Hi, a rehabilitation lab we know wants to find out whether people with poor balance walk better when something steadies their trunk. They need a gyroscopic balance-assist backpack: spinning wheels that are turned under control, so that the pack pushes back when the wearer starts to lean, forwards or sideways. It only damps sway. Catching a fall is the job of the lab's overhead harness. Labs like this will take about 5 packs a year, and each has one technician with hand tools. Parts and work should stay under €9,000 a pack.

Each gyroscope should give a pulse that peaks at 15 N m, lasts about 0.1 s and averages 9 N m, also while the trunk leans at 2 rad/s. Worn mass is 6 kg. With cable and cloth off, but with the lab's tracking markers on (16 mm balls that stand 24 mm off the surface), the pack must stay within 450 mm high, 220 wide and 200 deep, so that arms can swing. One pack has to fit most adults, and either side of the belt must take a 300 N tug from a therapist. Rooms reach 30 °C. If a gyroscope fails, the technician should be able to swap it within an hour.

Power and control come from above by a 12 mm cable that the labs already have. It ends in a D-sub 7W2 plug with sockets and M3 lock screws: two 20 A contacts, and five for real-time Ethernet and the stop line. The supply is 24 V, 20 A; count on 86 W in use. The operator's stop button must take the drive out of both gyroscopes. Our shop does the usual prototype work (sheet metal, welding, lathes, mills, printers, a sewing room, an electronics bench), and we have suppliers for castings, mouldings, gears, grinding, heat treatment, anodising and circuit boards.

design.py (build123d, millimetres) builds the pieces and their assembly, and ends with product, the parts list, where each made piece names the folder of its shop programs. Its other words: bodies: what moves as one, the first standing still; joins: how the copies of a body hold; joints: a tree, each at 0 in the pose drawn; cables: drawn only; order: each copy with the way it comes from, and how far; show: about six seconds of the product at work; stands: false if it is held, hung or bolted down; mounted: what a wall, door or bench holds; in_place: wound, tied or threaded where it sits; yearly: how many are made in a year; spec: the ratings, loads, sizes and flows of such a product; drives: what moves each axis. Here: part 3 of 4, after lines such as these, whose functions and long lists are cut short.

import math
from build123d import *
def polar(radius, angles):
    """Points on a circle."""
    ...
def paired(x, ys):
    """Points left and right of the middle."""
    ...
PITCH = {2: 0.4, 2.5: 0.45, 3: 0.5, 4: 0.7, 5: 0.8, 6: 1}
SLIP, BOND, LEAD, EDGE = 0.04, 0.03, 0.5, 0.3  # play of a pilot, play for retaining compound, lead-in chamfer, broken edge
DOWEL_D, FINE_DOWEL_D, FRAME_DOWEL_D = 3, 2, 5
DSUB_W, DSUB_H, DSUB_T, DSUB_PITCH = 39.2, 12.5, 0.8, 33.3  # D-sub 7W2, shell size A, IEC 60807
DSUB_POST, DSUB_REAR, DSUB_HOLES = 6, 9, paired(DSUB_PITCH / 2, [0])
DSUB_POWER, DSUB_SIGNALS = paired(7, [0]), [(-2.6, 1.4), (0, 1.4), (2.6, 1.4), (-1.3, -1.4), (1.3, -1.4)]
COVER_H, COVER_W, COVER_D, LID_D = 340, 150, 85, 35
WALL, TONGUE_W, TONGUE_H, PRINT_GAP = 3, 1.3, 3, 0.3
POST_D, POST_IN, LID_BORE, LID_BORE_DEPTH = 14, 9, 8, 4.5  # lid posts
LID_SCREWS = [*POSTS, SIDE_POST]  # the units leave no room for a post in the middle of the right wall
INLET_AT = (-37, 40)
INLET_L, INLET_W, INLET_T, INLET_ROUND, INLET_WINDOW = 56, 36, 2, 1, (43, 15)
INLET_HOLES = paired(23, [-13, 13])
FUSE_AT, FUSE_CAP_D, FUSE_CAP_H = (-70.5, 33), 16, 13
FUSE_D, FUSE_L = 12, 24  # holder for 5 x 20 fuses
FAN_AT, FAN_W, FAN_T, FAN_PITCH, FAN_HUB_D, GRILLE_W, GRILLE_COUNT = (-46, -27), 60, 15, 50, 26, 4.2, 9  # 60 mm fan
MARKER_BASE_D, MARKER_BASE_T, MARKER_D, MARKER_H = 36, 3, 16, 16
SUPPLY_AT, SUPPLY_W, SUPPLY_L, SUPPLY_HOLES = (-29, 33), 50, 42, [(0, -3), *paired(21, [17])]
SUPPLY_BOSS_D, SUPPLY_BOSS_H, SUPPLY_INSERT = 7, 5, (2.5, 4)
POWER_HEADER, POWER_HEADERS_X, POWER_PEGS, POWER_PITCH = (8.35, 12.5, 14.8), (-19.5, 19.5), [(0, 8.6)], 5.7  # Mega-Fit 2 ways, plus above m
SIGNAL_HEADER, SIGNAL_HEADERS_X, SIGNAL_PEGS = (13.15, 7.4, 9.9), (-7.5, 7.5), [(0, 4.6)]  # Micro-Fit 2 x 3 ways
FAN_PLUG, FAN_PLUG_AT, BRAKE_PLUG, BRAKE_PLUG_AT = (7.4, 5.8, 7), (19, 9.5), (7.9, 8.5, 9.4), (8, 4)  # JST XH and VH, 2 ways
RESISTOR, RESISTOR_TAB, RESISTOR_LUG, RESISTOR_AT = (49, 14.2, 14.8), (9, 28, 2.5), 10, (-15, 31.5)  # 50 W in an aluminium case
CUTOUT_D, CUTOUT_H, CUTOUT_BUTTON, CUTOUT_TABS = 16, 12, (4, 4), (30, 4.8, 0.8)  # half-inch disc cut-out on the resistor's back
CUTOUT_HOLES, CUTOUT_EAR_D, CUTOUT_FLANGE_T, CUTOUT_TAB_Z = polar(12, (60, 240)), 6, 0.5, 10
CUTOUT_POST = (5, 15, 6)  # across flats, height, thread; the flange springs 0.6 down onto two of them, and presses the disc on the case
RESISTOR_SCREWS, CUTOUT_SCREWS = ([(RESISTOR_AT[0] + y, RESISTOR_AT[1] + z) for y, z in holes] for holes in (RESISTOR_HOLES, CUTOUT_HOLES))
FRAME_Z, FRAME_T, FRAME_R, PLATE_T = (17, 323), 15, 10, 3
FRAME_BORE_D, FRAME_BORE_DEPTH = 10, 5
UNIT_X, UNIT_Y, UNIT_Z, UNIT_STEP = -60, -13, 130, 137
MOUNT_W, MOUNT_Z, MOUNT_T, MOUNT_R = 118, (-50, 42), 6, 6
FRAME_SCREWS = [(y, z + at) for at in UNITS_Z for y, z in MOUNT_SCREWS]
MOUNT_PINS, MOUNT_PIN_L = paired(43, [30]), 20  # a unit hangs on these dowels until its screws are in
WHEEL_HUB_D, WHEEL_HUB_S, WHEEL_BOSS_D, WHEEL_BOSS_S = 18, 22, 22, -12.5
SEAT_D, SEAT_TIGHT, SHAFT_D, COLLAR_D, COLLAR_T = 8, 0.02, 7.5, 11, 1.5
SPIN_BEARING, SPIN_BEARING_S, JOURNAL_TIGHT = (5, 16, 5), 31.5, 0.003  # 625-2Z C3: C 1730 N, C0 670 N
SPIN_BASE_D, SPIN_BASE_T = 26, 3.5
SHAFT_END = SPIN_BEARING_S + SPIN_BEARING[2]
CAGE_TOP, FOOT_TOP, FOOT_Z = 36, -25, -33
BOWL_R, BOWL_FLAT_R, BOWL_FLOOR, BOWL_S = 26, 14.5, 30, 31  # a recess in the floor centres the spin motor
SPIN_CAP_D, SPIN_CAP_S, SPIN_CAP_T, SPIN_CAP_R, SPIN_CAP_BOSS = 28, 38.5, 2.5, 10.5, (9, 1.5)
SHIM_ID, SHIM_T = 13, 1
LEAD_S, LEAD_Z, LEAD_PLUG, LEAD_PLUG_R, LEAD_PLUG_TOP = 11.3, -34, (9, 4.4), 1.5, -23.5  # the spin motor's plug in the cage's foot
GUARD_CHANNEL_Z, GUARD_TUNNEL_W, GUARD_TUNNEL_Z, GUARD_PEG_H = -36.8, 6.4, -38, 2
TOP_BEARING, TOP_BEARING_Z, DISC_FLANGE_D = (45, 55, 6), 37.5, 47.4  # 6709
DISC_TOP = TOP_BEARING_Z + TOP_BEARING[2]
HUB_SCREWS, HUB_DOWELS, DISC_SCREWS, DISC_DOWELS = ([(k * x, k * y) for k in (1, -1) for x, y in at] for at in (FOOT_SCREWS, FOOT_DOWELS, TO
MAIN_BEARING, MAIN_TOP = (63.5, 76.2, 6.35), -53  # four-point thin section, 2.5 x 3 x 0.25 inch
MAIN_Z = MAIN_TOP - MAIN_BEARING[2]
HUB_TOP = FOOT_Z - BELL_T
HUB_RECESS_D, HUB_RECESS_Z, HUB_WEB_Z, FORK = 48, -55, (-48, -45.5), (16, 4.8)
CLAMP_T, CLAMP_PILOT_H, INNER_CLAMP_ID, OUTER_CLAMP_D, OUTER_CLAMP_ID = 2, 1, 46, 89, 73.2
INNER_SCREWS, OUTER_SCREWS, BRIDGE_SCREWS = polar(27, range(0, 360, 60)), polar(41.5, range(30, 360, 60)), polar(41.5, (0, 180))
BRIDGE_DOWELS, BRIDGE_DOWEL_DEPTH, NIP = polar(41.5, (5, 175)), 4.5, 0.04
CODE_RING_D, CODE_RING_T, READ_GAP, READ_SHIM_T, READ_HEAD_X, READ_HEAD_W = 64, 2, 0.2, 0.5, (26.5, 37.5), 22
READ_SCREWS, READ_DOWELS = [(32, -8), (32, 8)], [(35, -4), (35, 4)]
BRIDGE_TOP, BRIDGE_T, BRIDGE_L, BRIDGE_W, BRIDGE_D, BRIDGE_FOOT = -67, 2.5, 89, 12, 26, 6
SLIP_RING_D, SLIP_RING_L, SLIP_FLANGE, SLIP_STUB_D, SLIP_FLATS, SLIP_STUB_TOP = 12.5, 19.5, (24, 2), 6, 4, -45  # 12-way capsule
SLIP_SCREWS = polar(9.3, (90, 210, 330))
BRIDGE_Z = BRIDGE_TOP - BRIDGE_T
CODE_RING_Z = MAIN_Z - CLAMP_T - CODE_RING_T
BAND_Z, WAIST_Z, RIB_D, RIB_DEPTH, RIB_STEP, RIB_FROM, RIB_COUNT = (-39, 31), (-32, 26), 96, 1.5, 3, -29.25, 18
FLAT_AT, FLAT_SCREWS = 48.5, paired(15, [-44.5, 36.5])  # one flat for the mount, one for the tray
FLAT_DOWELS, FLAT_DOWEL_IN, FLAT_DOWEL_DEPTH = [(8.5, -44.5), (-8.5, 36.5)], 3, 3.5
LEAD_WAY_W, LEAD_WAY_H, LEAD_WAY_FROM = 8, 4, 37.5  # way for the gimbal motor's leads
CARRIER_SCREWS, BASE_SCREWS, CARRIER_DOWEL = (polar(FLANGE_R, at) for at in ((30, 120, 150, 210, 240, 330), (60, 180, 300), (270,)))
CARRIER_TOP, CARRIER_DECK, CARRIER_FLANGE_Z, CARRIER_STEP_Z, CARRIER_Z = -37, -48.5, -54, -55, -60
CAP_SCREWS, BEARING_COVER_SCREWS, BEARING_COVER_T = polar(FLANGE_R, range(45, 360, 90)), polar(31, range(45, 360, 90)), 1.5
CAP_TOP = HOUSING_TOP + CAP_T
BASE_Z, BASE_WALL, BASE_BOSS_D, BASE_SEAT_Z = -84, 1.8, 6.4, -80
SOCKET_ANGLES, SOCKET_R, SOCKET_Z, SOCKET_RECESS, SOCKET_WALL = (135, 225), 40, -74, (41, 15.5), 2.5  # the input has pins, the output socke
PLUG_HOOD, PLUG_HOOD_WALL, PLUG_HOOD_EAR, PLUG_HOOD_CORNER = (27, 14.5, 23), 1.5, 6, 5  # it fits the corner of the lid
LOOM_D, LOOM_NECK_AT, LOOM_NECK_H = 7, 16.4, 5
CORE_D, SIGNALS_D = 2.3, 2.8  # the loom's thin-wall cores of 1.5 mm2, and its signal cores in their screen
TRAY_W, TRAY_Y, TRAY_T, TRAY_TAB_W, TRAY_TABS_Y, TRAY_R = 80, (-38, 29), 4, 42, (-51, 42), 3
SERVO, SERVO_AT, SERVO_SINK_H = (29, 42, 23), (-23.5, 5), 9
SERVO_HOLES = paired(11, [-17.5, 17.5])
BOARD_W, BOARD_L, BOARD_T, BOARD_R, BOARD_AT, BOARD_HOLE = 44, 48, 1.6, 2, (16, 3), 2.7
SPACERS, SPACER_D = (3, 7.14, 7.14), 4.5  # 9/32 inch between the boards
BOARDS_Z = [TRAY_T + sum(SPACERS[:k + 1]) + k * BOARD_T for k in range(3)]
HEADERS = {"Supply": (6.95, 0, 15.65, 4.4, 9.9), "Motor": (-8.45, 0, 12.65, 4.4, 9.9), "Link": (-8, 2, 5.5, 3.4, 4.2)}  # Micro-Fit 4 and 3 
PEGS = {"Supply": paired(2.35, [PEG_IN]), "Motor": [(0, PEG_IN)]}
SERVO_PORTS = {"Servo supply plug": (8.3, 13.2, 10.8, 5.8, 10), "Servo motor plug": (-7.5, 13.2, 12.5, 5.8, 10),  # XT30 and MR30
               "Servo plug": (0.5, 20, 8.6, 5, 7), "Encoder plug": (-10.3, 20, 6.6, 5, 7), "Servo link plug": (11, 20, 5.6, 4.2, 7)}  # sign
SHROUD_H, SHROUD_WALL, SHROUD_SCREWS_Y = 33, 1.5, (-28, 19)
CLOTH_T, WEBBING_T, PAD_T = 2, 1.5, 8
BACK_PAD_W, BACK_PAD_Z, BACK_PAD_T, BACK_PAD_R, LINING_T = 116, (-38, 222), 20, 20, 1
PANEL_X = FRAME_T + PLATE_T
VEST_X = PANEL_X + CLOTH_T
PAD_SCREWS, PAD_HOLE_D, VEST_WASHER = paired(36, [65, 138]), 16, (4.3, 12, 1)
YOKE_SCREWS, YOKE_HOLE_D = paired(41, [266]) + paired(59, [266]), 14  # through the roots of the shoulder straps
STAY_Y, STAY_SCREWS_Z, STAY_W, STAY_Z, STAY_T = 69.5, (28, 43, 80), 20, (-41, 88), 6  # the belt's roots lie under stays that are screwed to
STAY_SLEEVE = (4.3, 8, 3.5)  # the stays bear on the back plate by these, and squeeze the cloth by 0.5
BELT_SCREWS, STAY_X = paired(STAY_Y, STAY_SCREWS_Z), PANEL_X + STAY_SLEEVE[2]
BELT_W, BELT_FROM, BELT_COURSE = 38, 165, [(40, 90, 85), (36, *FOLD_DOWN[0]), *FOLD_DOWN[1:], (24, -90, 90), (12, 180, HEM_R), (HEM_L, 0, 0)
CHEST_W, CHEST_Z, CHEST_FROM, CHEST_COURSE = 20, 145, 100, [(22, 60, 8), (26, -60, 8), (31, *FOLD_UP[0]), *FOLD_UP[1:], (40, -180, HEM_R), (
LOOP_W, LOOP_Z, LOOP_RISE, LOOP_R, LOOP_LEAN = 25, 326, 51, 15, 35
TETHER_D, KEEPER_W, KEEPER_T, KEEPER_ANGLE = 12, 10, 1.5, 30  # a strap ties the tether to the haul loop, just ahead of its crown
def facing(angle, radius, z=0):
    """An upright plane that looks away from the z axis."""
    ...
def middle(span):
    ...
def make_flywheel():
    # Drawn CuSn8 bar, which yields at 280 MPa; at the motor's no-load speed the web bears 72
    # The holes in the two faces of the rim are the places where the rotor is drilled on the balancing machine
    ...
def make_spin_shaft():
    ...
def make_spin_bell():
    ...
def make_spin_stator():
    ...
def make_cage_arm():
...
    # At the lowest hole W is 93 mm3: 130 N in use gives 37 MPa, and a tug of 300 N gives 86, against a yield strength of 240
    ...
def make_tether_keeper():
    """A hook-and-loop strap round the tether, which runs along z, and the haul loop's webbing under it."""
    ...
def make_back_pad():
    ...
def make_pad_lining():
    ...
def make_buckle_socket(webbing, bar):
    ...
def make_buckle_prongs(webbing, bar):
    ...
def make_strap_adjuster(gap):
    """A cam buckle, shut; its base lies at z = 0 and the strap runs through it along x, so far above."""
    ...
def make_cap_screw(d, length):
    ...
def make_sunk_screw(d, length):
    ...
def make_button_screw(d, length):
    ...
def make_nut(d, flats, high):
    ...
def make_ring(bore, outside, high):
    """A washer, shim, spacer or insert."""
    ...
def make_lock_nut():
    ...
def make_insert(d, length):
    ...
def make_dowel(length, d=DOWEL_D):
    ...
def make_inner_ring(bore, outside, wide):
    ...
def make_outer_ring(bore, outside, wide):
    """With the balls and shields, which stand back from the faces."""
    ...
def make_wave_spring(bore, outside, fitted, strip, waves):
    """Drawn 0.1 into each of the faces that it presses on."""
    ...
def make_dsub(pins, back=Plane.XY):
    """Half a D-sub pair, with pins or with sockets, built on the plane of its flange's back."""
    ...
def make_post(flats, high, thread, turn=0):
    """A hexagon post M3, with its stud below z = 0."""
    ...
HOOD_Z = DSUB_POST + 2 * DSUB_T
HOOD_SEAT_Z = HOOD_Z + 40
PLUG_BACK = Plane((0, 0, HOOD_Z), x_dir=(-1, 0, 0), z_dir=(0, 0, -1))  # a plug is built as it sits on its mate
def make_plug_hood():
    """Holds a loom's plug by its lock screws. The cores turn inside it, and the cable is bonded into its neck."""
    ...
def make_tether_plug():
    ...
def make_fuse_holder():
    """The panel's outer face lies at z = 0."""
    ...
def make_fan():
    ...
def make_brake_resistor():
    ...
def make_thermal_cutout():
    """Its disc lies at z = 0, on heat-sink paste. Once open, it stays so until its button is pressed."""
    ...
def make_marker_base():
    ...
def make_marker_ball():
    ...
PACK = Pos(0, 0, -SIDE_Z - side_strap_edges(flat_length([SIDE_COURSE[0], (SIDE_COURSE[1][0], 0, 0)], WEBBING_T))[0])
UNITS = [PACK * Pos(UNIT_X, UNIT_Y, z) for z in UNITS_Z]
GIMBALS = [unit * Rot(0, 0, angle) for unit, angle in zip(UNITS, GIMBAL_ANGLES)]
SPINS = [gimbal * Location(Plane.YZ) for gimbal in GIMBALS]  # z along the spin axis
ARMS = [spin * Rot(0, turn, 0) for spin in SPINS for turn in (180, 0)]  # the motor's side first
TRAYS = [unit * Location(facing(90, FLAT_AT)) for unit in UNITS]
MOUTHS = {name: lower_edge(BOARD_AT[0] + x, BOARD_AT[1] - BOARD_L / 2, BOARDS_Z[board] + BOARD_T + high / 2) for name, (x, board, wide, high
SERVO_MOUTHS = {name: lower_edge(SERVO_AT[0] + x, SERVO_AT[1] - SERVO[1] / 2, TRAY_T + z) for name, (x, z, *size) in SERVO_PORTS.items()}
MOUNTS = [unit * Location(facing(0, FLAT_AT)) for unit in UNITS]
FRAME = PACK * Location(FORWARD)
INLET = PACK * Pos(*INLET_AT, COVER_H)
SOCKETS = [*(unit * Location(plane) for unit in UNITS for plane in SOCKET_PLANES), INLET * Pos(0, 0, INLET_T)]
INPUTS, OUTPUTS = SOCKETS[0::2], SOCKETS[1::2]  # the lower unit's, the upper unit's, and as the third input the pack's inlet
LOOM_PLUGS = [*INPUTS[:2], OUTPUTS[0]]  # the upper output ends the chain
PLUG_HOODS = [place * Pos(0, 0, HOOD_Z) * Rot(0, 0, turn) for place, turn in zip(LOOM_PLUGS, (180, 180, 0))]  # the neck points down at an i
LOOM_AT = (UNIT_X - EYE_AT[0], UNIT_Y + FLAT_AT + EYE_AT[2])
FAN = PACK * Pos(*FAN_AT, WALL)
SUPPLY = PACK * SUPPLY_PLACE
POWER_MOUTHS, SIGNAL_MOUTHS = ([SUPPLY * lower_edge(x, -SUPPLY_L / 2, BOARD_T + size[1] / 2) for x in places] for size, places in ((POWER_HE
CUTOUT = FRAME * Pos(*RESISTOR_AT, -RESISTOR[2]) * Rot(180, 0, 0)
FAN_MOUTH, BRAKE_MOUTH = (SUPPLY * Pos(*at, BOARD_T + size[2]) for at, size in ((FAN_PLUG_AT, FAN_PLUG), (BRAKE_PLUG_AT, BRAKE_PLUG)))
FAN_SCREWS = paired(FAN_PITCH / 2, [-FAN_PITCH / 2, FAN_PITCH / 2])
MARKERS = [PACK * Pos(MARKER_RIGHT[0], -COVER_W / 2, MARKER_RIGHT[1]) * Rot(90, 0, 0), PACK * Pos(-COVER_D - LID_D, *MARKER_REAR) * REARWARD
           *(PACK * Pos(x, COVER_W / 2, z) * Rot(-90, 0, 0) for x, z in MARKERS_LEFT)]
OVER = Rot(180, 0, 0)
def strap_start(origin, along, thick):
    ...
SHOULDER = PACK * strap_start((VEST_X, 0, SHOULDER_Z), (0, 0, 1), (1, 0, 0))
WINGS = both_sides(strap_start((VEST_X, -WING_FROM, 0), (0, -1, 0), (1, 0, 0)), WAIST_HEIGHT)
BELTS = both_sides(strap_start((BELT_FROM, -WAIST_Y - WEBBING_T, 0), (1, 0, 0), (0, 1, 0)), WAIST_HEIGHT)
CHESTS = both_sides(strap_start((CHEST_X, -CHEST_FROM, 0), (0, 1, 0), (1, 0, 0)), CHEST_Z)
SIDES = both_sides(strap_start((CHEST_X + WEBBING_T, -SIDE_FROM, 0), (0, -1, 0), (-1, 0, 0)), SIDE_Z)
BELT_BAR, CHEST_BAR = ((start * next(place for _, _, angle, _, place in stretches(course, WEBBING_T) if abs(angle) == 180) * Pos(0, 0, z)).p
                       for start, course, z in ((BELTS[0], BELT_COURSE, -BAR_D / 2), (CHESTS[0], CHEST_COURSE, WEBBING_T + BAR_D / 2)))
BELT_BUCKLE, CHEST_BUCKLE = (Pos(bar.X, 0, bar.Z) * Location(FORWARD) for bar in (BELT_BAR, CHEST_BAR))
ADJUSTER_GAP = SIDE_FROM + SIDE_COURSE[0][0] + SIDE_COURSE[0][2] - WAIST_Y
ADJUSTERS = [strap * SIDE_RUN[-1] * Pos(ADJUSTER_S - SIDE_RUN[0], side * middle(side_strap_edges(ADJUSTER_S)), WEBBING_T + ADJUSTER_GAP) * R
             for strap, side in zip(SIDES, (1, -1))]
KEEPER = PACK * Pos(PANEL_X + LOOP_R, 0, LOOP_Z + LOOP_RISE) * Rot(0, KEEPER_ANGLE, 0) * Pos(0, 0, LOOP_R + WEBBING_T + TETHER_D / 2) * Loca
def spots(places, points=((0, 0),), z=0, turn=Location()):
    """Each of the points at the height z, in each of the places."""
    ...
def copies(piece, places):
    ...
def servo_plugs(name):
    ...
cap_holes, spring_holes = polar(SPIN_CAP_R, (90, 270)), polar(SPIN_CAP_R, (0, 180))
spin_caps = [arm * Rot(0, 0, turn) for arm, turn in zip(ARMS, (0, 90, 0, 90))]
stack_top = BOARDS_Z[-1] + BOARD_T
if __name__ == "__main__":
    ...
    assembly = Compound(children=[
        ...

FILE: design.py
        *copies(make_cap_screw(4, 40), spots([FRAME], LID_SCREWS, LID_BORE_DEPTH - COVER_D - LID_D, OVER)),  # Lid screw
        INLET * make_inlet_plate(),  # Inlet plate-1
        *copies(make_button_screw(3, 10), spots([INLET], INLET_HOLES, INLET_T)),  # Inlet screw
        *copies(make_lock_nut(), spots([INLET], INLET_HOLES, -WALL, OVER)),  # Inlet nut
        SOCKETS[-1] * make_tether_plug(),  # Tether plug-1
        *copies(make_cap_screw(3, 45), spots(SOCKETS[-1:], DSUB_HOLES, HOOD_SEAT_Z)),  # Tether lock screw
        PACK * Pos(*FUSE_AT) * make_fuse_holder(),  # Fuse holder-1
        PACK * Pos(*FUSE_AT, WALL) * make_nut(FUSE_D, 15, 3),  # Fuse nut-1
        FAN * make_fan(),  # Fan-1
        *copies(make_sunk_screw(3, 25), spots([FAN], FAN_SCREWS, -WALL, OVER)),  # Fan screw
        *copies(make_lock_nut(), spots([FAN], FAN_SCREWS, FAN_T)),  # Fan nut
        *copies(make_insert(*SUPPLY_INSERT), spots([SUPPLY], SUPPLY_HOLES)),  # Supply board insert
        SUPPLY * make_supply_board(),  # Supply board-1
        *copies(make_cap_screw(2.5, 6), spots([SUPPLY], SUPPLY_HOLES, BOARD_T)),  # Supply board screw
        *copies(make_header(*POWER_HEADER, POWER_PEGS), POWER_MOUTHS),  # Power header
        *copies(make_plug(*POWER_HEADER, latch=True), POWER_MOUTHS),  # Power plug
        *copies(make_header(*SIGNAL_HEADER, SIGNAL_PEGS), SIGNAL_MOUTHS),  # Loom header
        *copies(make_plug(*SIGNAL_HEADER, latch=True), SIGNAL_MOUTHS),  # Loom board plug
        BRAKE_MOUTH * make_header(*BRAKE_PLUG),  # Brake header-1
        BRAKE_MOUTH * make_plug(*BRAKE_PLUG),  # Brake plug-1
        FRAME * Pos(*RESISTOR_AT) * OVER * make_brake_resistor(),  # Brake resistor-1
        *copies(make_cap_screw(3, 10), spots([FRAME], RESISTOR_SCREWS, -RESISTOR_TAB[2], OVER)),  # Resistor screw
        *copies(make_post(*CUTOUT_POST), spots([FRAME], CUTOUT_SCREWS, 0, OVER)),  # Cut-out post
        CUTOUT * make_thermal_cutout(),  # Thermal cut-out-1
        *copies(make_cap_screw(3, 6), spots([FRAME], CUTOUT_SCREWS, -CUTOUT_POST[1] - CUTOUT_FLANGE_T, OVER)),  # Cut-out screw
        FAN_MOUTH * make_header(*FAN_PLUG),  # Fan header-1
        FAN_MOUTH * make_plug(*FAN_PLUG),  # Fan plug-1
        *copies(make_marker_base(), MARKERS),  # Marker base
        *copies(make_marker_ball(), spots(MARKERS, z=MARKER_H)),  # Marker ball

        *copies(make_unit_mount(), MOUNTS),  # Unit mount
        *copies(make_dowel(MOUNT_PIN_L, FRAME_DOWEL_D), spots(MOUNTS, MOUNT_PIN_HOLES, MOUNT_H - MOUNT_T)),  # Frame dowel
        *copies(make_dowel(8), spots(MOUNTS, FLAT_DOWELS, -FLAT_DOWEL_IN)),  # Mount dowel
        *copies(make_cap_screw(5, 16), spots([FRAME], FRAME_SCREWS, FRAME_T - FRAME_BORE_DEPTH)),  # Frame screw
        *copies(make_cap_screw(4, 12), spots(MOUNTS, FLAT_SCREWS, MOUNT_T)),  # Mount screw
        *copies(make_housing(), UNITS),  # Housing
        *copies(make_housing_cap(), UNITS),  # Housing cap
        *copies(make_sunk_screw(2.5, 8), spots(UNITS, CAP_SCREWS, CAP_TOP)),  # Housing cap screw
        *copies(make_outer_ring(*TOP_BEARING), spots(UNITS, z=TOP_BEARING_Z)),  # Top bearing outer ring
        *copies(make_inner_ring(*TOP_BEARING), spots(GIMBALS, z=TOP_BEARING_Z)),  # Top bearing inner ring
        *copies(make_wave_spring(52.2, 54.8, CAP_TOP - DISC_TOP, 0.3, 4), spots(UNITS, z=DISC_TOP)),  # Top wave spring
        *copies(make_bearing_cover(), spots(UNITS, z=CAP_TOP)),  # Bearing cover
        *copies(make_cap_screw(2, 6), spots(UNITS, BEARING_COVER_SCREWS, CAP_TOP + BEARING_COVER_T)),  # Bearing cover screw
        *copies(make_stator_carrier(), UNITS),  # Stator carrier
        *copies(make_cap_screw(2.5, 10), spots(UNITS, CARRIER_SCREWS, CARRIER_STEP_Z, OVER)),  # Carrier screw
        *copies(make_dowel(8), spots(UNITS, CARRIER_DOWEL, CARRIER_STEP_Z)),  # Carrier dowel
        *copies(make_gimbal_stator(), UNITS),  # Gimbal motor stator
        *copies(make_outer_ring(*MAIN_BEARING), spots(UNITS, z=MAIN_Z)),  # Main bearing outer ring
        *copies(make_inner_ring(*MAIN_BEARING), spots(GIMBALS, z=MAIN_Z)),  # Main bearing inner ring
        *copies(make_ring(*MAIN_SHIM), spots(UNITS, z=CARRIER_Z)),  # Main bearing shim
        *copies(make_dowel(10, FINE_DOWEL_D), spots(UNITS, BRIDGE_DOWELS, CARRIER_Z + BRIDGE_DOWEL_DEPTH - LEAD, OVER)),  # Bridge dowel
        *copies(make_outer_clamp_ring(), UNITS),  # Outer clamp ring
        *copies(make_cap_screw(2, 6), spots(UNITS, OUTER_SCREWS, CARRIER_Z - CLAMP_T, OVER)),  # Outer clamp screw
        *copies(make_sensor_bridge(), UNITS),  # Sensor bridge
        *copies(make_cap_screw(2, 14), spots(UNITS, BRIDGE_SCREWS, BRIDGE_Z, OVER)),  # Bridge screw
        *copies(make_dowel(5, FINE_DOWEL_D), spots(UNITS, READ_DOWELS, BRIDGE_Z)),  # Read head dowel
        *copies(make_read_head_shim(), spots(UNITS, z=BRIDGE_TOP)),  # Read head shim
        *copies(make_read_head(), UNITS),  # Encoder read head
        *copies(make_cap_screw(2, 5), spots(UNITS, READ_SCREWS, BRIDGE_Z, OVER)),  # Read head screw
        *copies(make_slip_ring_body(), UNITS),  # Slip ring body
        *copies(make_slip_ring_rotor(), GIMBALS),  # Slip ring rotor
        *copies(make_cap_screw(2, 4), spots(UNITS, SLIP_SCREWS, BRIDGE_Z - SLIP_FLANGE[1], OVER)),  # Slip ring screw
        *copies(make_unit_base(), UNITS),  # Unit base
        *copies(make_cap_screw(2.5, 35), spots(UNITS, BASE_SCREWS, BASE_SEAT_Z, OVER)),  # Base screw
        *copies(make_dsub(pins=True), INPUTS),  # Pin inlet
        *copies(make_dsub(pins=False), OUTPUTS),  # Socket
        *copies(make_post(4.8, DSUB_POST, 7, 30), spots(SOCKETS, DSUB_HOLES, DSUB_T)),  # Lock post
        *copies(make_nut(3, 5.5, 2.4), spots(SOCKETS[:-1], DSUB_HOLES, -SOCKET_WALL, OVER * Rot(0, 0, 30)) + spots(SOCKETS[-1:], DSUB_HOLES, -INLET_T, OVER * Rot(0, 0, 30))),  # Lock post nut
        *copies(make_dsub(False, PLUG_BACK), LOOM_PLUGS[:2]),  # Loom plug
        LOOM_PLUGS[2] * make_dsub(True, PLUG_BACK),  # Onward plug-1
        *copies(make_plug_hood(), PLUG_HOODS),  # Plug hood
        *copies(make_cap_screw(3, 10), spots(LOOM_PLUGS, DSUB_HOLES, HOOD_Z + PLUG_HOOD_EAR)),  # Plug screw

        *copies(make_gimbal_hub(), GIMBALS),  # Gimbal hub
        *copies(make_inner_clamp_ring(), GIMBALS),  # Inner clamp ring
        *copies(make_code_ring(), GIMBALS),  # Encoder ring
        *copies(make_sunk_screw(2, 10), spots(GIMBALS, INNER_SCREWS, CODE_RING_Z, OVER)),  # Inner clamp screw
        *copies(make_gimbal_bell(), GIMBALS),  # Gimbal motor rotor
        *copies(make_dowel(12), spots(GIMBALS, HUB_DOWELS, HUB_TOP - HUB_DOWEL_DEPTH + LEAD)),  # Hub dowel
        *copies(make_cap_screw(3, 30), spots(GIMBALS, HUB_SCREWS, HUB_RECESS_Z, OVER)),  # Hub screw
        *copies(make_cage_arm(), ARMS),  # Cage arm
        *copies(make_lead_plug(), spots(GIMBALS, turn=LEAD_PLACE)),  # Lead plug
        *copies(make_lead_socket(), spots(GIMBALS, turn=LEAD_PLACE)),  # Lead socket
        *copies(make_lead_guard(), GIMBALS),  # Lead guard
        *copies(make_cage_disc(), GIMBALS),  # Cage disc
        *copies(make_dowel(10), spots(GIMBALS, DISC_DOWELS, CAGE_TOP - 5)),  # Disc dowel
        *copies(make_sunk_screw(3, 16), spots(GIMBALS, DISC_SCREWS, DISC_TOP)),  # Disc screw
        *copies(make_spin_cap(), spin_caps),  # Spin bearing cap
        *copies(make_sunk_screw(2.5, 14), spots(ARMS[::2], cap_holes, SPIN_CAP_TOP)),  # Spin motor screw
        *copies(make_sunk_screw(2.5, 8), spots(ARMS[1::2], spring_holes, SPIN_CAP_TOP)),  # Spin cap screw
        *copies(make_ring(SHIM_ID, SPIN_BEARING[1] - 0.1, SHIM_T), spots(ARMS[::2], z=SHAFT_END)),  # Spin bearing shim
        *copies(make_wave_spring(SHIM_ID, SPIN_BEARING[1] - 0.2, SHIM_T, 0.2, 3), spots(ARMS[1::2], z=SHAFT_END)),  # Spin wave spring
        *copies(make_outer_ring(*SPIN_BEARING), spots(ARMS, z=SPIN_BEARING_S)),  # Spin bearing outer ring
        *copies(make_inner_ring(*SPIN_BEARING), spots(ARMS, z=SPIN_BEARING_S)),  # Spin bearing inner ring
        *copies(make_spin_stator(), SPINS),  # Spin motor stator
        *copies(make_spin_bell(), SPINS),  # Spin motor rotor
        *copies(make_spin_shaft(), SPINS),  # Spin shaft
        *copies(make_flywheel(), SPINS),  # Flywheel
        *copies(make_nut(SEAT_D, 13, 6.8), spots(SPINS, z=WHEEL_HUB_S)),  # Hub nut

        *copies(make_electronics_tray(), TRAYS),  # Electronics tray
        *copies(make_dowel(6), spots(TRAYS, FLAT_DOWELS, -FLAT_DOWEL_IN)),  # Tray dowel
        *copies(make_sunk_screw(4, 10), spots(TRAYS, FLAT_SCREWS, TRAY_T)),  # Tray screw
        *copies(make_servo_drive(), spots(TRAYS, [SERVO_AT], TRAY_T)),  # Gimbal servo drive
        *copies(make_sunk_screw(2.5, 8), spots(TRAYS, SERVO_SCREWS, 0, OVER)),  # Servo screw
        *copies(make_ring(BOARD_HOLE, SPACER_D, SPACERS[0]), spots(TRAYS, STACK_SCREWS, TRAY_T)),  # Tray spacer
        *copies(make_power_board(), spots(TRAYS, [BOARD_AT], BOARDS_Z[0])),  # Power board
        *copies(make_ring(BOARD_HOLE, SPACER_D, SPACERS[1]), [place for z in BOARDS_Z[:2] for place in spots(TRAYS, STACK_SCREWS, z + BOARD_T)]),  # Board spacer
        *copies(make_control_board(), spots(TRAYS, [BOARD_AT], BOARDS_Z[1])),  # Control board
        *copies(make_sensor_board(), spots(TRAYS, [BOARD_AT], BOARDS_Z[2])),  # Sensor board
        *copies(make_sunk_screw(2.5, 30), spots(TRAYS, STACK_SCREWS, 0, OVER)),  # Stack screw
        *copies(make_nut(2.5, 5, 2), spots(TRAYS, STACK_SCREWS, stack_top)),  # Stack nut
        *copies(make_header(*HEADERS["Supply"][2:], PEGS["Supply"]), [tray * MOUTHS["Supply"] for tray in TRAYS]),  # Supply header
        *copies(make_plug(*HEADERS["Supply"][2:], latch=True), [tray * MOUTHS["Supply"] for tray in TRAYS]),  # Supply plug
        *copies(make_header(*HEADERS["Motor"][2:], PEGS["Motor"]), [tray * MOUTHS["Motor"] for tray in TRAYS]),  # Motor header
        *copies(make_plug(*HEADERS["Motor"][2:], latch=True), [tray * MOUTHS["Motor"] for tray in TRAYS]),  # Motor plug
        *copies(make_header(*HEADERS["Link"][2:]), [tray * MOUTHS["Link"] for tray in TRAYS]),  # Link header
        *copies(make_plug(*HEADERS["Link"][2:]), [tray * MOUTHS["Link"] for tray in TRAYS]),  # Link plug
        *servo_plugs("Servo supply plug"),  # Servo supply plug
        *servo_plugs("Servo motor plug"),  # Servo motor plug
        *servo_plugs("Servo plug"),  # Servo plug
        *servo_plugs("Encoder plug"),  # Encoder plug
        *servo_plugs("Servo link plug"),  # Servo link plug
        *copies(make_electronics_cover(), TRAYS),  # Electronics cover
        *copies(make_cap_screw(2, 5), [tray * Location(plane.offset(SHROUD_WALL + PRINT_GAP)) for tray in TRAYS for plane in SHROUD_PLANES]),  # Electronics cover screw

        FRAME * Pos(0, 0, PANEL_X) * make_back_panel(),  # Back panel-1
        *copies(make_ring(*VEST_WASHER), spots([FRAME], PAD_SCREWS, VEST_X) + spots([FRAME], YOKE_SCREWS, VEST_X + CLOTH_T)),  # Vest washer
        *copies(make_button_screw(4, 8), spots([FRAME], PAD_SCREWS, VEST_X + VEST_WASHER[2])),  # Vest screw
        *copies(make_button_screw(4, 10), spots([FRAME], YOKE_SCREWS, VEST_X + CLOTH_T + VEST_WASHER[2])),  # Yoke screw
        *copies(make_ring(*STAY_SLEEVE), spots([FRAME], BELT_SCREWS, PANEL_X)),  # Stay sleeve
        *copies(make_belt_stay(), spots([FRAME], paired(STAY_Y, [0]), STAY_X)),  # Belt stay
        *copies(make_button_screw(4, 20), spots([FRAME], BELT_SCREWS, STAY_X + STAY_T)),  # Belt screw
        FRAME * Pos(0, 0, VEST_X) * make_back_pad(),  # Back pad-1
        FRAME * Pos(0, 0, VEST_X + BACK_PAD_T) * make_pad_lining(),  # Pad lining-1
        SHOULDER * make_right_shoulder_strap(),  # Right shoulder strap-1
        SHOULDER * make_left_shoulder_strap(),  # Left shoulder strap-1
        SHOULDER * Pos(0, 0, CLOTH_T) * make_right_shoulder_pad(),  # Right shoulder pad-1
        SHOULDER * Pos(0, 0, CLOTH_T) * make_left_shoulder_pad(),  # Left shoulder pad-1
        *copies(make_belt_wing(), WINGS),  # Belt wing
        *copies(make_wing_pad(), spots(WINGS, [(WING_BARE, 0)], CLOTH_T)),  # Wing pad
        *copies(make_belt_webbing(), BELTS),  # Belt webbing
        BELT_BUCKLE * make_buckle_socket(BELT_W, -BELT_BAR.Y),  # Belt buckle socket-1
        BELT_BUCKLE * make_buckle_prongs(BELT_W, -BELT_BAR.Y),  # Belt buckle prongs-1

        *copies(make_chest_webbing(), CHESTS),  # Chest webbing
        CHEST_BUCKLE * make_buckle_socket(CHEST_W, -CHEST_BAR.Y),  # Chest buckle socket-1
        CHEST_BUCKLE * make_buckle_prongs(CHEST_W, -CHEST_BAR.Y),  # Chest buckle prongs-1
        SIDES[0] * make_right_side_strap(),  # Right side strap-1
        SIDES[1] * make_left_side_strap(),  # Left side strap-1
        *copies(make_strap_adjuster(ADJUSTER_GAP), ADJUSTERS),  # Strap adjuster
        PACK * strap_start((PANEL_X - WEBBING_T, 0, LOOP_Z), (0, 0, 1), (1, 0, 0)) * make_haul_loop(),  # Haul loop-1
        KEEPER * make_tether_keeper(),  # Tether keeper-1
    ])


# ================================================================ the product
LEVELS, BOARDS = ("lower", "upper"), ("Power board", "Control board", "Sensor board")


def names(piece, count=1, unit=0):
    """The copies of a piece; in a unit, of which each has that many."""
    return [f"{piece}-{unit * count + k + 1}" for k in range(count)]


def made(name, material, finish):
    return {name: {"folder": name.lower().replace(" ", "_"), "material": material, "finish": finish}}


def bought(name, what, finish=None, material=None, grams=None, **more):
    return {name: {"bought": what, **{k: v for k, v in (("finish", finish), ("material", material), ("grams", grams)) if v}, **more}}


def threads(d, points, top, bottom, male=False, pitch=None):
    return [{"male": male, "d": d, "pitch": pitch or PITCH[d], "from": [x, y, top], "to": [x, y, bottom]} for x, y in points]


def way(place, direction):
    return [round(v, 4) for v in (Location((0, 0, 0), place.orientation) * Pos(*direction)).position]


def point(place, at=(0, 0, 0)):
    return [round(v, 3) for v in (place * Pos(*at)).position]


def put(what, place, direction, travel):
    return {"put": what, "from": way(place, direction), "travel": travel}


def set_down(what, high):
    """It comes in by the cover's open back, and is lowered onto its place."""
    return {"put": what, "path": [[0, 0, high], [-COVER_D, 0, 0]]}


def cable(d, finish, body, place, *corners, radii=None):
    """A cable along straight runs; each corner is rounded to three diameters, unless its radius is given."""
    corners, radii = [Vector(corner) for corner in corners], radii or [3 * d] * len(corners)
    runs = [(b - a).normalized() for a, b in zip(corners, corners[1:])]
    stations = [(corners[0], runs[0])]
    for corner, radius, before, after in zip(corners[1:], radii, runs, runs[1:]):
        half = math.radians(before.get_angle(after) / 2)
        crown = corner + (after - before).normalized() * radius * (1 / math.cos(half) - 1)
        stations += [(corner - before * radius * math.tan(half), before), *[(crown, (before + after).normalized())] * (half > 0.4), (corner + after * radius * math.tan(half), after)]
    return {"d": d, "finish": finish, "through": [[body, point(place, at), way(place, run)] for at, run in [*stations, (corners[-1], runs[-1])]]}


X, Y, Z, BACK, RIGHT, BELOW = (1, 0, 0), (0, 1, 0), (0, 0, 1), (-1, 0, 0), (0, -1, 0), (0, 0, -1)


def unit_bodies(u):
    own = lambda *pieces: [name for piece, count in pieces for name in names(piece, count, u)]
    return {
        f"{LEVELS[u]} gimbal": own(("Gimbal hub", 1), ("Main bearing inner ring", 1), ("Inner clamp ring", 1), ("Encoder ring", 1), ("Inner clamp screw", 6), ("Gimbal motor rotor", 1), ("Hub dowel", 4),
                                   ("Hub screw", 4), ("Cage arm", 2), ("Cage disc", 1), ("Disc dowel", 2), ("Disc screw", 4), ("Top bearing inner ring", 1), ("Spin bearing cap", 2),
                                   ("Spin motor screw", 2), ("Spin cap screw", 2), ("Spin bearing shim", 1), ("Spin wave spring", 1), ("Spin bearing outer ring", 2), ("Spin motor stator", 1),
                                   ("Slip ring rotor", 1), ("Lead plug", 1), ("Lead socket", 1), ("Lead guard", 1)),
        f"{LEVELS[u]} flywheel": own(("Flywheel", 1), ("Spin shaft", 1), ("Hub nut", 1), ("Spin motor rotor", 1), ("Spin bearing inner ring", 2)),
    }


def unit_joins(u):
    one, arms = lambda piece: names(piece, 1, u)[0], names("Cage arm", 2, u)
    # The fits centre the wheel and the bell, and the hub nut clamps both to the collar; glue is retaining compound
    # The tray's dowels are pressed and the read head's bonded; the others are light drive fits, and are shut in
    return [[one("Flywheel"), one("Spin shaft"), "press"], [one("Spin motor rotor"), one("Spin shaft"), "press"],
            *[[ring, one("Spin shaft"), "press"] for ring in names("Spin bearing inner ring", 2, u)],
            [one("Main bearing inner ring"), one("Gimbal hub"), "glue"], [one("Top bearing inner ring"), one("Cage disc"), "glue"],
            *[[pin, one("Gimbal hub"), "press"] for pin in names("Hub dowel", 4, u)], *[[pin, arm, "press"] for pin, arm in zip(names("Disc dowel", 2, u), arms[::-1])],
            [one("Carrier dowel"), one("Stator carrier"), "press"], [one("Lead plug"), arms[0], "glue"], [one("Gimbal motor stator"), one("Stator carrier"), "glue"],
            *[[pin, one("Sensor bridge"), "glue"] for pin in names("Read head dowel", 2, u)],
            *[[pin, one(holder), "press"] for kind, holder in (("Bridge", "Stator carrier"), ("Mount", "Unit mount"), ("Frame", "Unit mount"), ("Tray", "Electronics tray"))
              for pin in names(f"{kind} dowel", 2, u)],
            # A plug without a latch is held by its contacts, and comes out by hand
            *[join for name, (x, board, *size) in HEADERS.items() for join in ([one(f"{name} header"), one(BOARDS[board]), "solder"], [one(f"{name} plug"), one(f"{name} header"), "snap" if name in PEGS else "press"])],
            [one("Lead socket"), one("Lead plug"), "press"], *[[one(plug), one("Gimbal servo drive"), "press"] for plug in SERVO_PORTS]]


def unit_order(u):
    own = lambda piece, count=1: names(piece, count, u)
    unit, spin, tray, level = UNITS[u], SPINS[u], TRAYS[u], LEVELS[u]
    arm = lambda piece, side: [own(piece, 2)[side]]
    # The hub nut is tightened to 6 N m. The rotor then goes on the balancing machine on its journals, and is drilled in the two faces of the rim to G2.5 (0.2 g mm in each plane)
    rotor = [{"put": own("Spin shaft")}, put(own("Spin motor rotor"), spin, Z, 65), put(own("Flywheel"), spin, Z, 50), put(own("Hub nut"), spin, Z, 15)]
    cage = [{"put": [f"@{level} balanced rotor"]}, put(own("Spin motor stator"), spin, BELOW, 22)]
    for side, out in enumerate((BELOW, Z)):
        cage += [put(arm("Cage arm", side), spin, out, 32), put(arm("Spin bearing inner ring", side) + arm("Spin bearing outer ring", side), spin, out, 12),
                 put(own(("Spin bearing shim", "Spin wave spring")[side]), spin, out, 10), put(arm("Spin bearing cap", side), spin, out, 10),
                 put(own(("Spin motor screw", "Spin cap screw")[side], 2), spin, out, 16)]
    cage += [put(own("Lead plug"), unit, BELOW, 12), put(own("Disc dowel", 2), unit, Z, 15), put(own("Cage disc"), unit, Z, 10), put(own("Disc screw", 4), unit, Z, 18),
             put(own("Top bearing inner ring") + own("Top bearing outer ring"), unit, Z, 10)]
    hub = [{"put": own("Gimbal hub")}, put(own("Hub dowel", 4), unit, Z, 10), put(own("Main bearing inner ring") + own("Main bearing outer ring"), unit, BELOW, 10),
           put(own("Inner clamp ring"), unit, BELOW, 10), put(own("Encoder ring"), unit, BELOW, 10), put(own("Inner clamp screw", 6), unit, BELOW, 12)]
    sensors = [{"put": own("Sensor bridge")}, put(own("Read head dowel", 2), unit, Z, 8), put(own("Read head shim"), unit, Z, 10), put(own("Encoder read head"), unit, Z, 10),
               put(own("Read head screw", 2), unit, BELOW, 8), put(own("Slip ring body") + own("Slip ring rotor"), unit, BELOW, 30), put(own("Slip ring screw", 3), unit, BELOW, 8)]
    base = [{"put": own("Unit base")}, *socket_order(2 * u), *socket_order(2 * u + 1)]
    mount = [{"put": own("Unit mount")}, put(own("Mount dowel", 2), unit, BACK, 10), put(own("Frame dowel", 2), unit, X, 10)]
    drives = [{"put": own("Electronics tray")}, put(own("Tray dowel", 2), tray, BELOW, 8), put(own("Stack screw", 4), tray, BELOW, 32), put(own("Gimbal servo drive"), tray, Z, 10),
              put(own("Servo screw", 4), tray, BELOW, 10)]
    for k, spacers in enumerate((own("Tray spacer", 4), own("Board spacer", 4), names("Board spacer", 4, 2 + u))):
        drives += [put(spacers, tray, Z, 28), put(own(BOARDS[k]), tray, Z, 28), *[put(own(f"{name} header"), tray, Z, 25) for name in HEADERS if HEADERS[name][1] == k]]
    drives += [put(own("Stack nut", 4), tray, Z, 8)]
    return [{"group": f"{level} balanced rotor", "steps": rotor}, {"group": f"{level} cage", "steps": cage}, {"group": f"{level} hub", "steps": hub}, {"group": f"{level} sensors", "steps": sensors},
            {"group": f"{level} base", "steps": base}, {"group": f"{level} drives", "steps": drives}, {"group": f"{level} mount", "steps": mount},
            {"group": f"{level} unit", "steps": [
                {"put": own("Stator carrier")}, put(own("Carrier dowel"), unit, Z, 10), put(own("Bridge dowel", 2), unit, BELOW, 10), put(own("Gimbal motor stator"), unit, Z, 15),
                put([f"@{level} hub"], unit, BELOW, 35), put(own("Main bearing shim"), unit, BELOW, 12), put(own("Outer clamp ring"), unit, BELOW, 12), put(own("Outer clamp screw", 6), unit, BELOW, 10),
                put(own("Gimbal motor rotor"), unit, Z, 20), put([f"@{level} sensors"], unit, BELOW, 25), put(own("Bridge screw", 2), unit, BELOW, 18),
                # The slip ring's socket comes up through the hub's slot and is laid in while the hub is open; the cage plugs into it as it comes down on its dowels
                put(own("Lead socket"), unit, Z, 15), put(own("Lead guard"), unit, Z, 18), put([f"@{level} cage"], unit, Z, 15), put(own("Hub screw", 4), unit, BELOW, 40),
                put(own("Housing"), unit, Z, 100), put(own("Carrier screw", 6), unit, BELOW, 22),
                put(own("Housing cap"), unit, Z, 10), put(own("Housing cap screw", 4), unit, Z, 10), put(own("Top wave spring"), unit, Z, 10), put(own("Bearing cover"), unit, Z, 10),
                put(own("Bearing cover screw", 4), unit, Z, 10),
                put([f"@{level} base"], unit, BELOW, 25), put(own("Base screw", 3), unit, BELOW, 42), put([f"@{level} drives"], tray, Z, 15), put(own("Tray screw", 4), tray, Z, 40),
                put([own(f"{name} plug")[0] for name in HEADERS] + [own(plug)[0] for plug in SERVO_PORTS], tray, RIGHT, 10),
                put(own("Electronics cover"), tray, Z, 35), put(own("Electronics cover screw", 4)[:2], tray, BACK, 15), put(own("Electronics cover screw", 4)[2:], tray, X, 15),
                put([f"@{level} mount"], unit, X, 15), put(own("Mount screw", 4), unit, X, 20)]}]


def socket_order(k):
    return [put(names("Socket" if k % 2 else "Pin inlet", 1, k // 2), SOCKETS[k], Z, 20), put(names("Lock post", 2, k), SOCKETS[k], Z, 18), put(names("Lock post nut", 2, k), SOCKETS[k], BELOW, 8)]


def unit_cables(u):
    fixed = lambda d, finish, *corners: cable(d, finish, "pack", UNITS[u], *corners)
    turning = lambda d, *corners, **bends: cable(d, "blue rubber", f"{LEVELS[u]} gimbal", GIMBALS[u], *corners, **bends)
    behind = lambda mouth, deep, x=0: point(Location(facing(90, FLAT_AT)) * mouth, (x, 0, 0.7 * deep))
    board = lambda name, x=0: behind(MOUTHS[name], HEADERS[name][-1], x)
    servo = lambda name, x=0: behind(SERVO_MOUTHS[name], SERVO_PORTS[name][-1], x)
    contact = lambda k, x, y, lead: [point(Location(SOCKET_PLANES[k]), (x, y, -DSUB_REAR - out)) for out in (0, lead)]
    into = lambda plug, z: [(*plug[:2], z), plug]

    def across(start, x, z, plug, turn_z):
        """From the last of the start's points across the base, out by its window at x, and up into a plug."""
        return [*start, (x, start[-1][1], z), (x, plug[1], z), *into(plug, turn_z)]

    power, low, lead_z, bowl = DSUB_POWER[1][0], SOCKET_Z - 5, GUARD_TUNNEL_Z - 1.3, BOWL_R - 0.9
    return [
        fixed(4, "red rubber", *contact(0, power, 0, 7), *contact(1, -power, 0, 7)[::-1]),
        fixed(4, "red rubber", *across(contact(0, -power, -1.6, 5.2), 5, SOCKET_Z - 1.6, servo("Servo supply plug"), -36)),
        fixed(3.2, "red rubber", *contact(0, -power, 2, 4.2), (2.5, 23.5, SOCKET_Z + 2), (-6, board("Supply")[1], SOCKET_Z + 1), *into(board("Supply"), -36)),
        fixed(2.5, "grey rubber", *across(contact(0, 0, 0, 5.5), 9.5, SOCKET_Z, servo("Servo plug", 1.8), -33)),
        fixed(2.5, "grey rubber", *across([*contact(1, 0, 0, 4), (-8, -17, low)], 13.5, low, servo("Servo plug", -1.8), -33)),
        *[fixed(1.9, "blue rubber", (x, 0, BRIDGE_Z - SLIP_FLANGE[1]), (x, 0, low), (x, board("Motor")[1], low), *into(board("Motor", -1.5 * x), -38)) for x in (-2, 0, 2)],
        fixed(1.5, "black rubber", (33, READ_HEAD_W / 2, middle(READ_HEAD_Z)), (33, 18, middle(READ_HEAD_Z)), (16.5, 36, SOCKET_Z), (16.5, servo("Encoder plug")[1], SOCKET_Z), *into(servo("Encoder plug"), -40)),
        fixed(3, "blue rubber", (0, LEAD_WAY_FROM, -48), (0, 42, -49), (0, 57.5, -49), (servo("Servo motor plug")[0], 60, -49), *into(servo("Servo motor plug"), -30)),
        fixed(1.5, "black rubber", *into(board("Link"), -31)[::-1], *into(servo("Servo link plug"), -31)),
        *[turning(1.9, (0, y, SLIP_STUB_TOP), (0, y, lead_z), (LEAD_PLUG[1] / 2 - LEAD_S, y, lead_z)) for y in (-1.9, 0, 1.9)],
        *[turning(1.2, (-LEAD_S - LEAD_PLUG[1] / 2, y, -bowl), (0.9 - BOWL_FLOOR, y, -bowl), (0.9 - BOWL_FLOOR, y, -SPIN_BASE_D / 2), radii=[bowl - BOWL_FLAT_R]) for y in (-2.4, 0, 2.4)],
    ]


def pack_cables():
    fixed = lambda d, finish, *corners, **bends: cable(d, finish, "pack", PACK, *corners, **bends)
    at = lambda place, *local: point(PACK.inverse() * place, local)
    lower_in, upper_in, lower_out = (at(hood, 0, 0, LOOM_NECK_AT) for hood in PLUG_HOODS)
    (plus_in, minus_in), (plus_out, minus_out) = ([at(mouth, 0, side * POWER_PITCH / 2, 0.7 * POWER_HEADER[2]) for side in (1, -1)] for mouth in POWER_MOUTHS)
    signals_in, signals_out = (at(mouth, 0, 0, 0.7 * SIGNAL_HEADER[2]) for mouth in SIGNAL_MOUTHS)
    fan, brake = ([at(mouth, x, 0, 0.7 * size[2]) for x in (pitch / 2, -pitch / 2)] for mouth, size, pitch in ((FAN_MOUTH, FAN_PLUG, 2.5), (BRAKE_MOUTH, BRAKE_PLUG, 4)))
    lugs = [(-RESISTOR[2] / 2 - 1.5, RESISTOR_AT[0] + side * (RESISTOR[0] / 2 + RESISTOR_LUG - 1.5), RESISTOR_AT[1]) for side in (-1, 1)]
    tabs = [at(CUTOUT, side * CUTOUT_TABS[0] / 2, 0, CUTOUT_TAB_Z) for side in (-1, 1)]
    inlet, plus, beside = at(INPUTS[2], 0, 0, -DSUB_REAR), at(INPUTS[2], *DSUB_POWER[0], -DSUB_REAR), (LOOM_AT[0] - 6, LOOM_AT[1] - 5)
    fan_side, behind = FAN_AT[1] + FAN_W / 2, UNIT_X - RIB_D / 2 - LOOM_D / 2 - 1
    floor, stripped = 15, -COVER_D  # the looms' sheaths end here, and their cores part for the two plugs
    end_in, end_out = (stripped, 50, floor), (stripped, 19, floor)
    core = lambda d, finish, end, dy, dz, plug: fixed(d, finish, (stripped, end[1] + dy, floor + dz), (stripped + 4, end[1] + dy, floor + dz), (plug[0] - 5, *plug[1:]), plug)
    return [
        fixed(TETHER_D, "#808083 rubber", (*INLET_AT, 399), (*INLET_AT, 438), at(KEEPER, 0, 0, -24), at(KEEPER, 0, 0, 22), (79, -22, 366), (86, -36, 338), radii=(25, 45, 36, 60)),
        fixed(LOOM_D, "grey rubber", inlet, (*INLET_AT, 312), (*LOOM_AT, 312), (*LOOM_AT, floor), end_in),
        core(CORE_D, "black rubber", end_in, 1.6, 0, minus_in), core(SIGNALS_D, "grey rubber", end_in, -1.4, 0, signals_in),
        fixed(CORE_D, "red rubber", plus, (*plus[:2], 321), (*beside, 321), (*beside, 38), (*FUSE_AT, 38), (*FUSE_AT, FUSE_L)),
        fixed(CORE_D, "red rubber", (FUSE_AT[0], FUSE_AT[1] + FUSE_D / 2 - 1, plus_in[2]), (FUSE_AT[0], *plus_in[1:]), plus_in),
        core(CORE_D, "red rubber", end_out, -1.2, 1.3, plus_out), core(CORE_D, "black rubber", end_out, -1.2, -1.3, minus_out), core(SIGNALS_D, "grey rubber", end_out, 1.4, 0, signals_out),
        fixed(LOOM_D, "grey rubber", end_out, (*lower_in[:2], floor), lower_in),
        fixed(LOOM_D, "grey rubber", lower_out, (*lower_out[:2], 112), (behind, -32, 124), (behind, 6, 141), (*upper_in[:2], 153), upper_in),
        *[fixed(1.2, finish, plug, (*plug[:2], 26), (x, fan_side + 4, 26), (x, fan_side + 4, 14), (x, fan_side, 14)) for plug, finish, x in zip(fan, ("red rubber", "black rubber"), (-29, -33))],
        fixed(2, "red rubber", brake[0], (*brake[0][:2], 32), tabs[1]),
        fixed(2, "red rubber", tabs[0], (tabs[0][0], *lugs[0][1:]), lugs[0]),
        fixed(2, "black rubber", brake[1], (*brake[1][:2], 36), (-15, lugs[1][1], 34), lugs[1]),
    ]


ALU, NYLON, STEEL = "aluminium 7075-T6", "PA12", "bearing steel 100Cr6"
BLACK, TEAL, WHITE, CLOTH = "black anodised aluminium", "#14968f anodised aluminium", "#d9d4cb plastic", "#1c1c1e fabric"
# Every thread in metal without a nylon ring, the hub nut's too, is set with medium threadlocker; the connectors' lock screws stay dry
SCREWS = {"Plate screw": "ISO10642 M4x12", "Cover washer": "ISO7089 M6", "Cover screw": "ISO4762 M6x16", "Insert": "INSERT M4x8", "Lid screw": "ISO4762 M4x40", "Inlet screw": "ISO7380 M3x10",
          "Inlet nut": "ISO10511 M3", "Tether lock screw": "ISO4762 M3x45", "Fan screw": "ISO10642 M3x25", "Fan nut": "ISO10511 M3", "Frame screw": "ISO4762 M5x16", "Mount screw": "ISO4762 M4x12",
          "Housing cap screw": "ISO10642 M2.5x8", "Bearing cover screw": "ISO4762 M2x6", "Carrier screw": "ISO4762 M2.5x10", "Carrier dowel": "ISO2338 3x8", "Outer clamp screw": "ISO4762 M2x6",
          "Bridge screw": "ISO4762 M2x14", "Read head screw": "ISO4762 M2x5", "Slip ring screw": "ISO4762 M2x4", "Base screw": "ISO4762 M2.5x35", "Lock post nut": "ISO4032 M3",
          "Plug screw": "ISO4762 M3x10", "Inner clamp screw": "ISO10642 M2x10", "Hub dowel": "ISO2338 3x12", "Hub screw": "ISO4762 M3x30", "Disc dowel": "ISO2338 3x10", "Disc screw": "ISO10642 M3x16",
          "Spin motor screw": "ISO10642 M2.5x14", "Spin cap screw": "ISO10642 M2.5x8", "Hub nut": "ISO4032 M8x1", "Tray screw": "ISO10642 M4x10", "Servo screw": "ISO10642 M2.5x8",
          "Stack screw": "ISO10642 M2.5x30", "Stack nut": "ISO4032 M2.5", "Electronics cover screw": "ISO4762 M2x5", "Vest nut": "CLINCH M4", "Vest screw": "ISO7380 M4x8", "Yoke screw": "ISO7380 M4x10",
          "Belt screw": "ISO7380 M4x20", "Frame dowel": "ISO2338 5x20", "Mount dowel": "ISO2338 3x8", "Tray dowel": "ISO2338 3x6", "Bridge dowel": "ISO2338 2x10", "Read head dowel": "ISO2338 2x5",
          "Supply board insert": "INSERT M2.5x4", "Supply board screw": "ISO4762 M2.5x6", "Resistor screw": "ISO4762 M3x10", "Cut-out screw": "ISO4762 M3x6"}
MAIN, TOP, SPIN = "four-point thin-section ball bearing 63.5 x 76.2 x 6.35", "ball bearing 6709-2Z 45 x 55 x 6", "ball bearing 625-2Z C3 5 x 16 x 5"
GIMBAL_MOTOR, SPIN_MOTOR = "frameless brushless outrunner motor 87 mm, 36N42P, 85 rpm/V, 24 V", "frameless brushless outrunner motor 2207, 12N14P, 1000 rpm/V, 24 V"
SLIP_RING, BUCKLE_HALVES = "capsule slip ring 12.5 mm, 12 ways of 2 A", ("socket", "prongs")
SUPPLY_HEADERS, LOOM_PLUG_NAMES = [*names("Power header", 2), *names("Loom header", 2), "Fan header-1", "Brake header-1"], [*names("Loom plug", 2), "Onward plug-1"]
LATCHED_PLUGS = names("Power plug", 2) + names("Loom board plug", 2)

product = {
    "name": "Gyroscopic balance-assist backpack",
    "yearly": 5,
    "pieces": {
        **made("Cover", NYLON, WHITE), **made("Lid", NYLON, WHITE), **made("Inlet plate", "aluminium 5052-H32", "aluminium"),
        **made("Carrier frame", "aluminium 6061-T6", "#454548 anodised aluminium"), **made("Back plate", "aluminium 6061-T6", "aluminium"), **made("Unit mount", "aluminium 6061-T6", "aluminium"),
        **made("Housing", ALU, BLACK), **made("Housing cap", ALU, BLACK), **made("Bearing cover", "aluminium 5052-H32", BLACK), **made("Stator carrier", ALU, BLACK),
        **made("Outer clamp ring", ALU, "aluminium"), **made("Sensor bridge", "aluminium 6061-T6", "aluminium"), **made("Unit base", NYLON, "black plastic"),
        **made("Gimbal hub", ALU, TEAL), **made("Inner clamp ring", ALU, "aluminium"), **made("Cage arm", ALU, TEAL), **made("Cage disc", ALU, TEAL), **made("Spin bearing cap", ALU, TEAL),
        **made("Flywheel", "phosphor bronze", "bronze"), **made("Spin shaft", "alloy steel 42CrMo4", "steel"),
        **made("Electronics tray", "aluminium 6061-T6", "aluminium"), **made("Electronics cover", NYLON, "grey plastic"),
        **made("Power board", "FR4", "green plastic"), **made("Control board", "FR4", "green plastic"), **made("Sensor board", "FR4", "green plastic"), **made("Supply board", "FR4", "green plastic"),
        **made("Plug hood", NYLON, "black plastic"), **made("Lead guard", NYLON, "black plastic"), **made("Read head shim", "brass C260", "brass"), **made("Belt stay", "aluminium 6061-T6", BLACK),
        **{k: v for name in ("Back panel", "Pad lining", "Right shoulder strap", "Left shoulder strap", "Belt wing", "Belt webbing", "Chest webbing", "Right side strap", "Left side strap", "Haul loop")
           for k, v in made(name, "fabric", CLOTH).items()},
        **{k: v for name in ("Back pad", "Right shoulder pad", "Left shoulder pad", "Wing pad") for k, v in made(name, "foam", "black foam").items()},
        **{name: {"bought": size} for name, size in SCREWS.items()},
        **bought("Gimbal motor stator", GIMBAL_MOTOR, "steel", "steel", 150),
        **bought("Gimbal motor rotor", GIMBAL_MOTOR, "black paint", "steel", 70),
        **bought("Spin motor stator", SPIN_MOTOR, "copper", "steel", 21, threads=threads(2.5, polar(SPIN_CAP_R, (90, 270)), -BOWL_S, SPIN_BASE_T - BOWL_S)),
        **bought("Spin motor rotor", SPIN_MOTOR, "#c8741c paint", "steel", 14),
        **bought("Main bearing inner ring", MAIN, "steel", STEEL, 18), **bought("Main bearing outer ring", MAIN, "steel", STEEL, 28),
        **bought("Top bearing inner ring", TOP, "steel", STEEL, 9), **bought("Top bearing outer ring", TOP, "steel", STEEL, 16),
        **bought("Spin bearing inner ring", SPIN, "steel", STEEL, 1.3), **bought("Spin bearing outer ring", SPIN, "steel", STEEL, 3.6),
        **bought("Top wave spring", "wave spring washer 52.2 x 54.8, free height 2.8", "steel", "spring steel", flexible=True),
        **bought("Spin wave spring", "wave spring washer 13 x 15.8, free height 1.6", "steel", "spring steel", flexible=True),
        **bought("Spin bearing shim", "shim ring 13 x 15.9 x 1", "steel", "steel", 0.5),
        **bought("Main bearing shim", "laminated shim ring 73.2 x 76.1, 1 thick in leaves of 0.025", "steel", "stainless steel", 1.8),
        **bought("Stay sleeve", "round spacer 4.3 x 8 x 3.5", "steel", "stainless steel", 1),
        **bought("Vest washer", "large washer ISO 7093 M4, 4.3 x 12 x 1", "steel", "steel", 0.8),
        **bought("Lead plug", "keyed blind-mate plug with a flange, 3 ways, 5 A", "white plastic", "PA6"), **bought("Lead socket", "keyed blind-mate socket, 3 ways, 5 A", "white plastic", "PA6"),
        **bought("Encoder ring", "magnetic code ring 64 x 48 of an absolute encoder, 19 bit", "steel", "stainless steel", 18),
        **bought("Encoder read head", "read head of an absolute encoder, 19 bit, serial, 5 V", "green plastic", "FR4", 3, threads=threads(2, READ_SCREWS, *READ_HEAD_Z)),
        **bought("Slip ring body", SLIP_RING, "black plastic", "PC", 7), **bought("Slip ring rotor", SLIP_RING, "black plastic", "PC", 2),
        **bought("Gimbal servo drive", "miniature servo drive 42 x 29 x 23, EtherCAT, CiA 402, RS-485 gateway, safe torque off with dynamic braking, 24 V, 30 A peak", "aluminium", "aluminium", 38,
                 threads=threads(2.5, SERVO_HOLES, 0, 6)),
        **{k: v for name, high in zip(("Tray spacer", "Board spacer"), SPACERS) for k, v in bought(name, f"round spacer M2.5 x {high}", "brass", "brass").items()},
        **{k: v for name, series in (("Supply", "Micro-Fit 3.0, 4 ways, 8.5 A"), ("Motor", "Micro-Fit 3.0, 3 ways, 8.5 A"), ("Link", "PicoBlade, 3 ways")) for half in ("header", "plug")
           for k, v in bought(f"{name} {half}", f"{half} {series}", "black plastic", "PA6").items()},
        **bought("Servo supply plug", "plug XT30, 2 ways, 15 A, 30 A peak", "yellow plastic", "PA6"), **bought("Servo motor plug", "plug MR30, 3 ways, 15 A, 30 A peak", "yellow plastic", "PA6"),
        **{k: v for name, ways in (("Servo plug", "2 x 5"), ("Encoder plug", "2 x 3"), ("Servo link plug", "3"))
           for k, v in bought(name, f"keyed signal plug, 1.25 pitch, {ways} ways, 1 A", "white plastic", "PA6").items()},
        **bought("Power header", "header Mega-Fit, 2 ways, 23 A", "black plastic", "PA6"), **bought("Power plug", "plug Mega-Fit, 2 ways, 23 A, crimps for 1.5 mm2", "black plastic", "PA6"),
        **bought("Loom header", "header Micro-Fit 3.0, 2 x 3 ways", "black plastic", "PA6"), **bought("Loom board plug", "plug Micro-Fit 3.0, 2 x 3 ways, crimps for 0.14 mm2", "black plastic", "PA6"),
        **{k: v for name, series in (("Fan", "JST XH, 2 ways, 3 A"), ("Brake", "JST VH, 2 ways, 10 A")) for half in ("header", "plug")
           for k, v in bought(f"{name} {half}", f"{half} {series}", "white plastic", "PA6").items()},
        **bought("Brake resistor", "wirewound resistor in an aluminium case, 4.7 ohm, rated 50 W, 250 W for 5 s", "#c9a227 anodised aluminium", "aluminium", 30),
        **bought("Thermal cut-out", "bimetal thermal cut-out, half-inch disc, manual reset, opens at 80 C, 10 A at 30 V DC", "black plastic", "bakelite", 6),
        **bought("Cut-out post", "hexagon standoff M3 x 15, male and female", "steel", "stainless steel", 2.5,
                 threads=threads(3, [(0, 0)], 0, -CUTOUT_POST[2], True) + threads(3, [(0, 0)], CUTOUT_POST[1], CUTOUT_POST[1] - 7)),
        **{k: v for name, contacts in (("Socket", "sockets"), ("Pin inlet", "pins"), ("Loom plug", "sockets"), ("Onward plug", "pins"))
           for k, v in bought(name, f"D-sub 7W2 with {contacts}, 2 x 20 A and 5 signals", "black plastic", "PBT-GF30", 9).items()},
        **bought("Lock post", "D-sub lock post M3", "steel", "steel", 1, threads=threads(3, [(0, 0)], 0, -7, True) + threads(3, [(0, 0)], DSUB_POST, 1)),
        **bought("Tether plug", "D-sub 7W2 with sockets and a straight hood", "#2a2628 plastic", "ABS", 32),
        **bought("Tether keeper", "hook-and-loop cinch strap, 10 wide", CLOTH, "fabric", 2),
        **bought("Fuse holder", "panel fuse holder, 16 A, with a ceramic fuse 5 x 20, 10 A slow", "black plastic", "PBT-GF30", 7, threads=threads(FUSE_D, [(0, 0)], 0, 11, True, 1)),
        **bought("Fuse nut", "panel nut M12 x 1", "steel", "brass", 2, threads=threads(FUSE_D, [(0, 0)], 0, 3, pitch=1)),
        **bought("Fan", "fan 60 x 60 x 15, 24 V 2 W, 9 l/s in free air", "black plastic", "PBT-GF30", 28),
        **bought("Marker base", "self-adhesive marker base 36 mm, M4", "black rubber", "TPU", 4, threads=threads(4, [(0, 0)], MARKER_H - MARKER_D / 2 + 1, MARKER_H - MARKER_D / 2 + 7, True)),
        **bought("Marker ball", "reflective marker ball 16 mm, M4", "#cfcfcf plastic", "PA6", 2, threads=threads(4, [(0, 0)], 1 - MARKER_D / 2, 9 - MARKER_D / 2)),
        **{k: v for strap, wide, finish in (("Belt", BELT_W, "black plastic"), ("Chest", CHEST_W, "#3c3c3e plastic")) for half in BUCKLE_HALVES
           for k, v in bought(f"{strap} buckle {half}", f"side-release buckle clip with two ladder locks, for {wide} mm webbing", finish, "acetal (POM)").items()},
        **bought("Strap adjuster", "cam buckle clip for 25 mm webbing", "black plastic", "acetal (POM)", 7),
    },
    "bodies": {"pack": ["Carrier frame-1"], **unit_bodies(0), **unit_bodies(1)},
    "joins": [
        *unit_joins(0), *unit_joins(1),
        *[[insert, "Cover-1", "press"] for insert in names("Insert", 5) + names("Supply board insert", 3)],  # knurled and melted in
        *[[nut, "Back plate-1", "press"] for nut in names("Vest nut", 8)],
        *[[header, "Supply board-1", "solder"] for header in SUPPLY_HEADERS], *[[plug, header, "snap"] for plug, header in zip(LATCHED_PLUGS, SUPPLY_HEADERS)],
        ["Fan plug-1", "Fan header-1", "press"], ["Brake plug-1", "Brake header-1", "press"],  # latched
        ["Tether keeper-1", "Haul loop-1", "tie"],
        *[[base, "Lid-1" if k == 1 else "Cover-1", "glue"] for k, base in enumerate(names("Marker base", 5))],
        *[[name, "Back panel-1", "sew"] for name in ("Right shoulder strap-1", "Left shoulder strap-1", "Belt wing-1", "Belt wing-2", "Haul loop-1")],
        ["Back pad-1", "Back panel-1", "glue"], ["Pad lining-1", "Back pad-1", "glue"],
        # Belt and chest strap are set in their buckles' ladder locks, the shoulders by the side straps in their cam buckles
        *[join for k, side in enumerate(("Right", "Left"), 1) for join in (
            [f"{side} shoulder pad-1", f"{side} shoulder strap-1", "glue"], [f"{side} side strap-1", f"{side} shoulder strap-1", "sew"], [f"Chest webbing-{k}", f"{side} shoulder strap-1", "sew"],
            [f"Chest webbing-{k}", f"Chest buckle {BUCKLE_HALVES[k - 1]}-1", "clamp"], [f"Wing pad-{k}", f"Belt wing-{k}", "glue"], [f"Belt webbing-{k}", f"Belt wing-{k}", "sew"],
            [f"Belt webbing-{k}", f"Belt buckle {BUCKLE_HALVES[k - 1]}-1", "clamp"], [f"Strap adjuster-{k}", f"Belt wing-{k}", "sew"], [f"{side} side strap-1", f"Strap adjuster-{k}", "clamp"])],
    ],
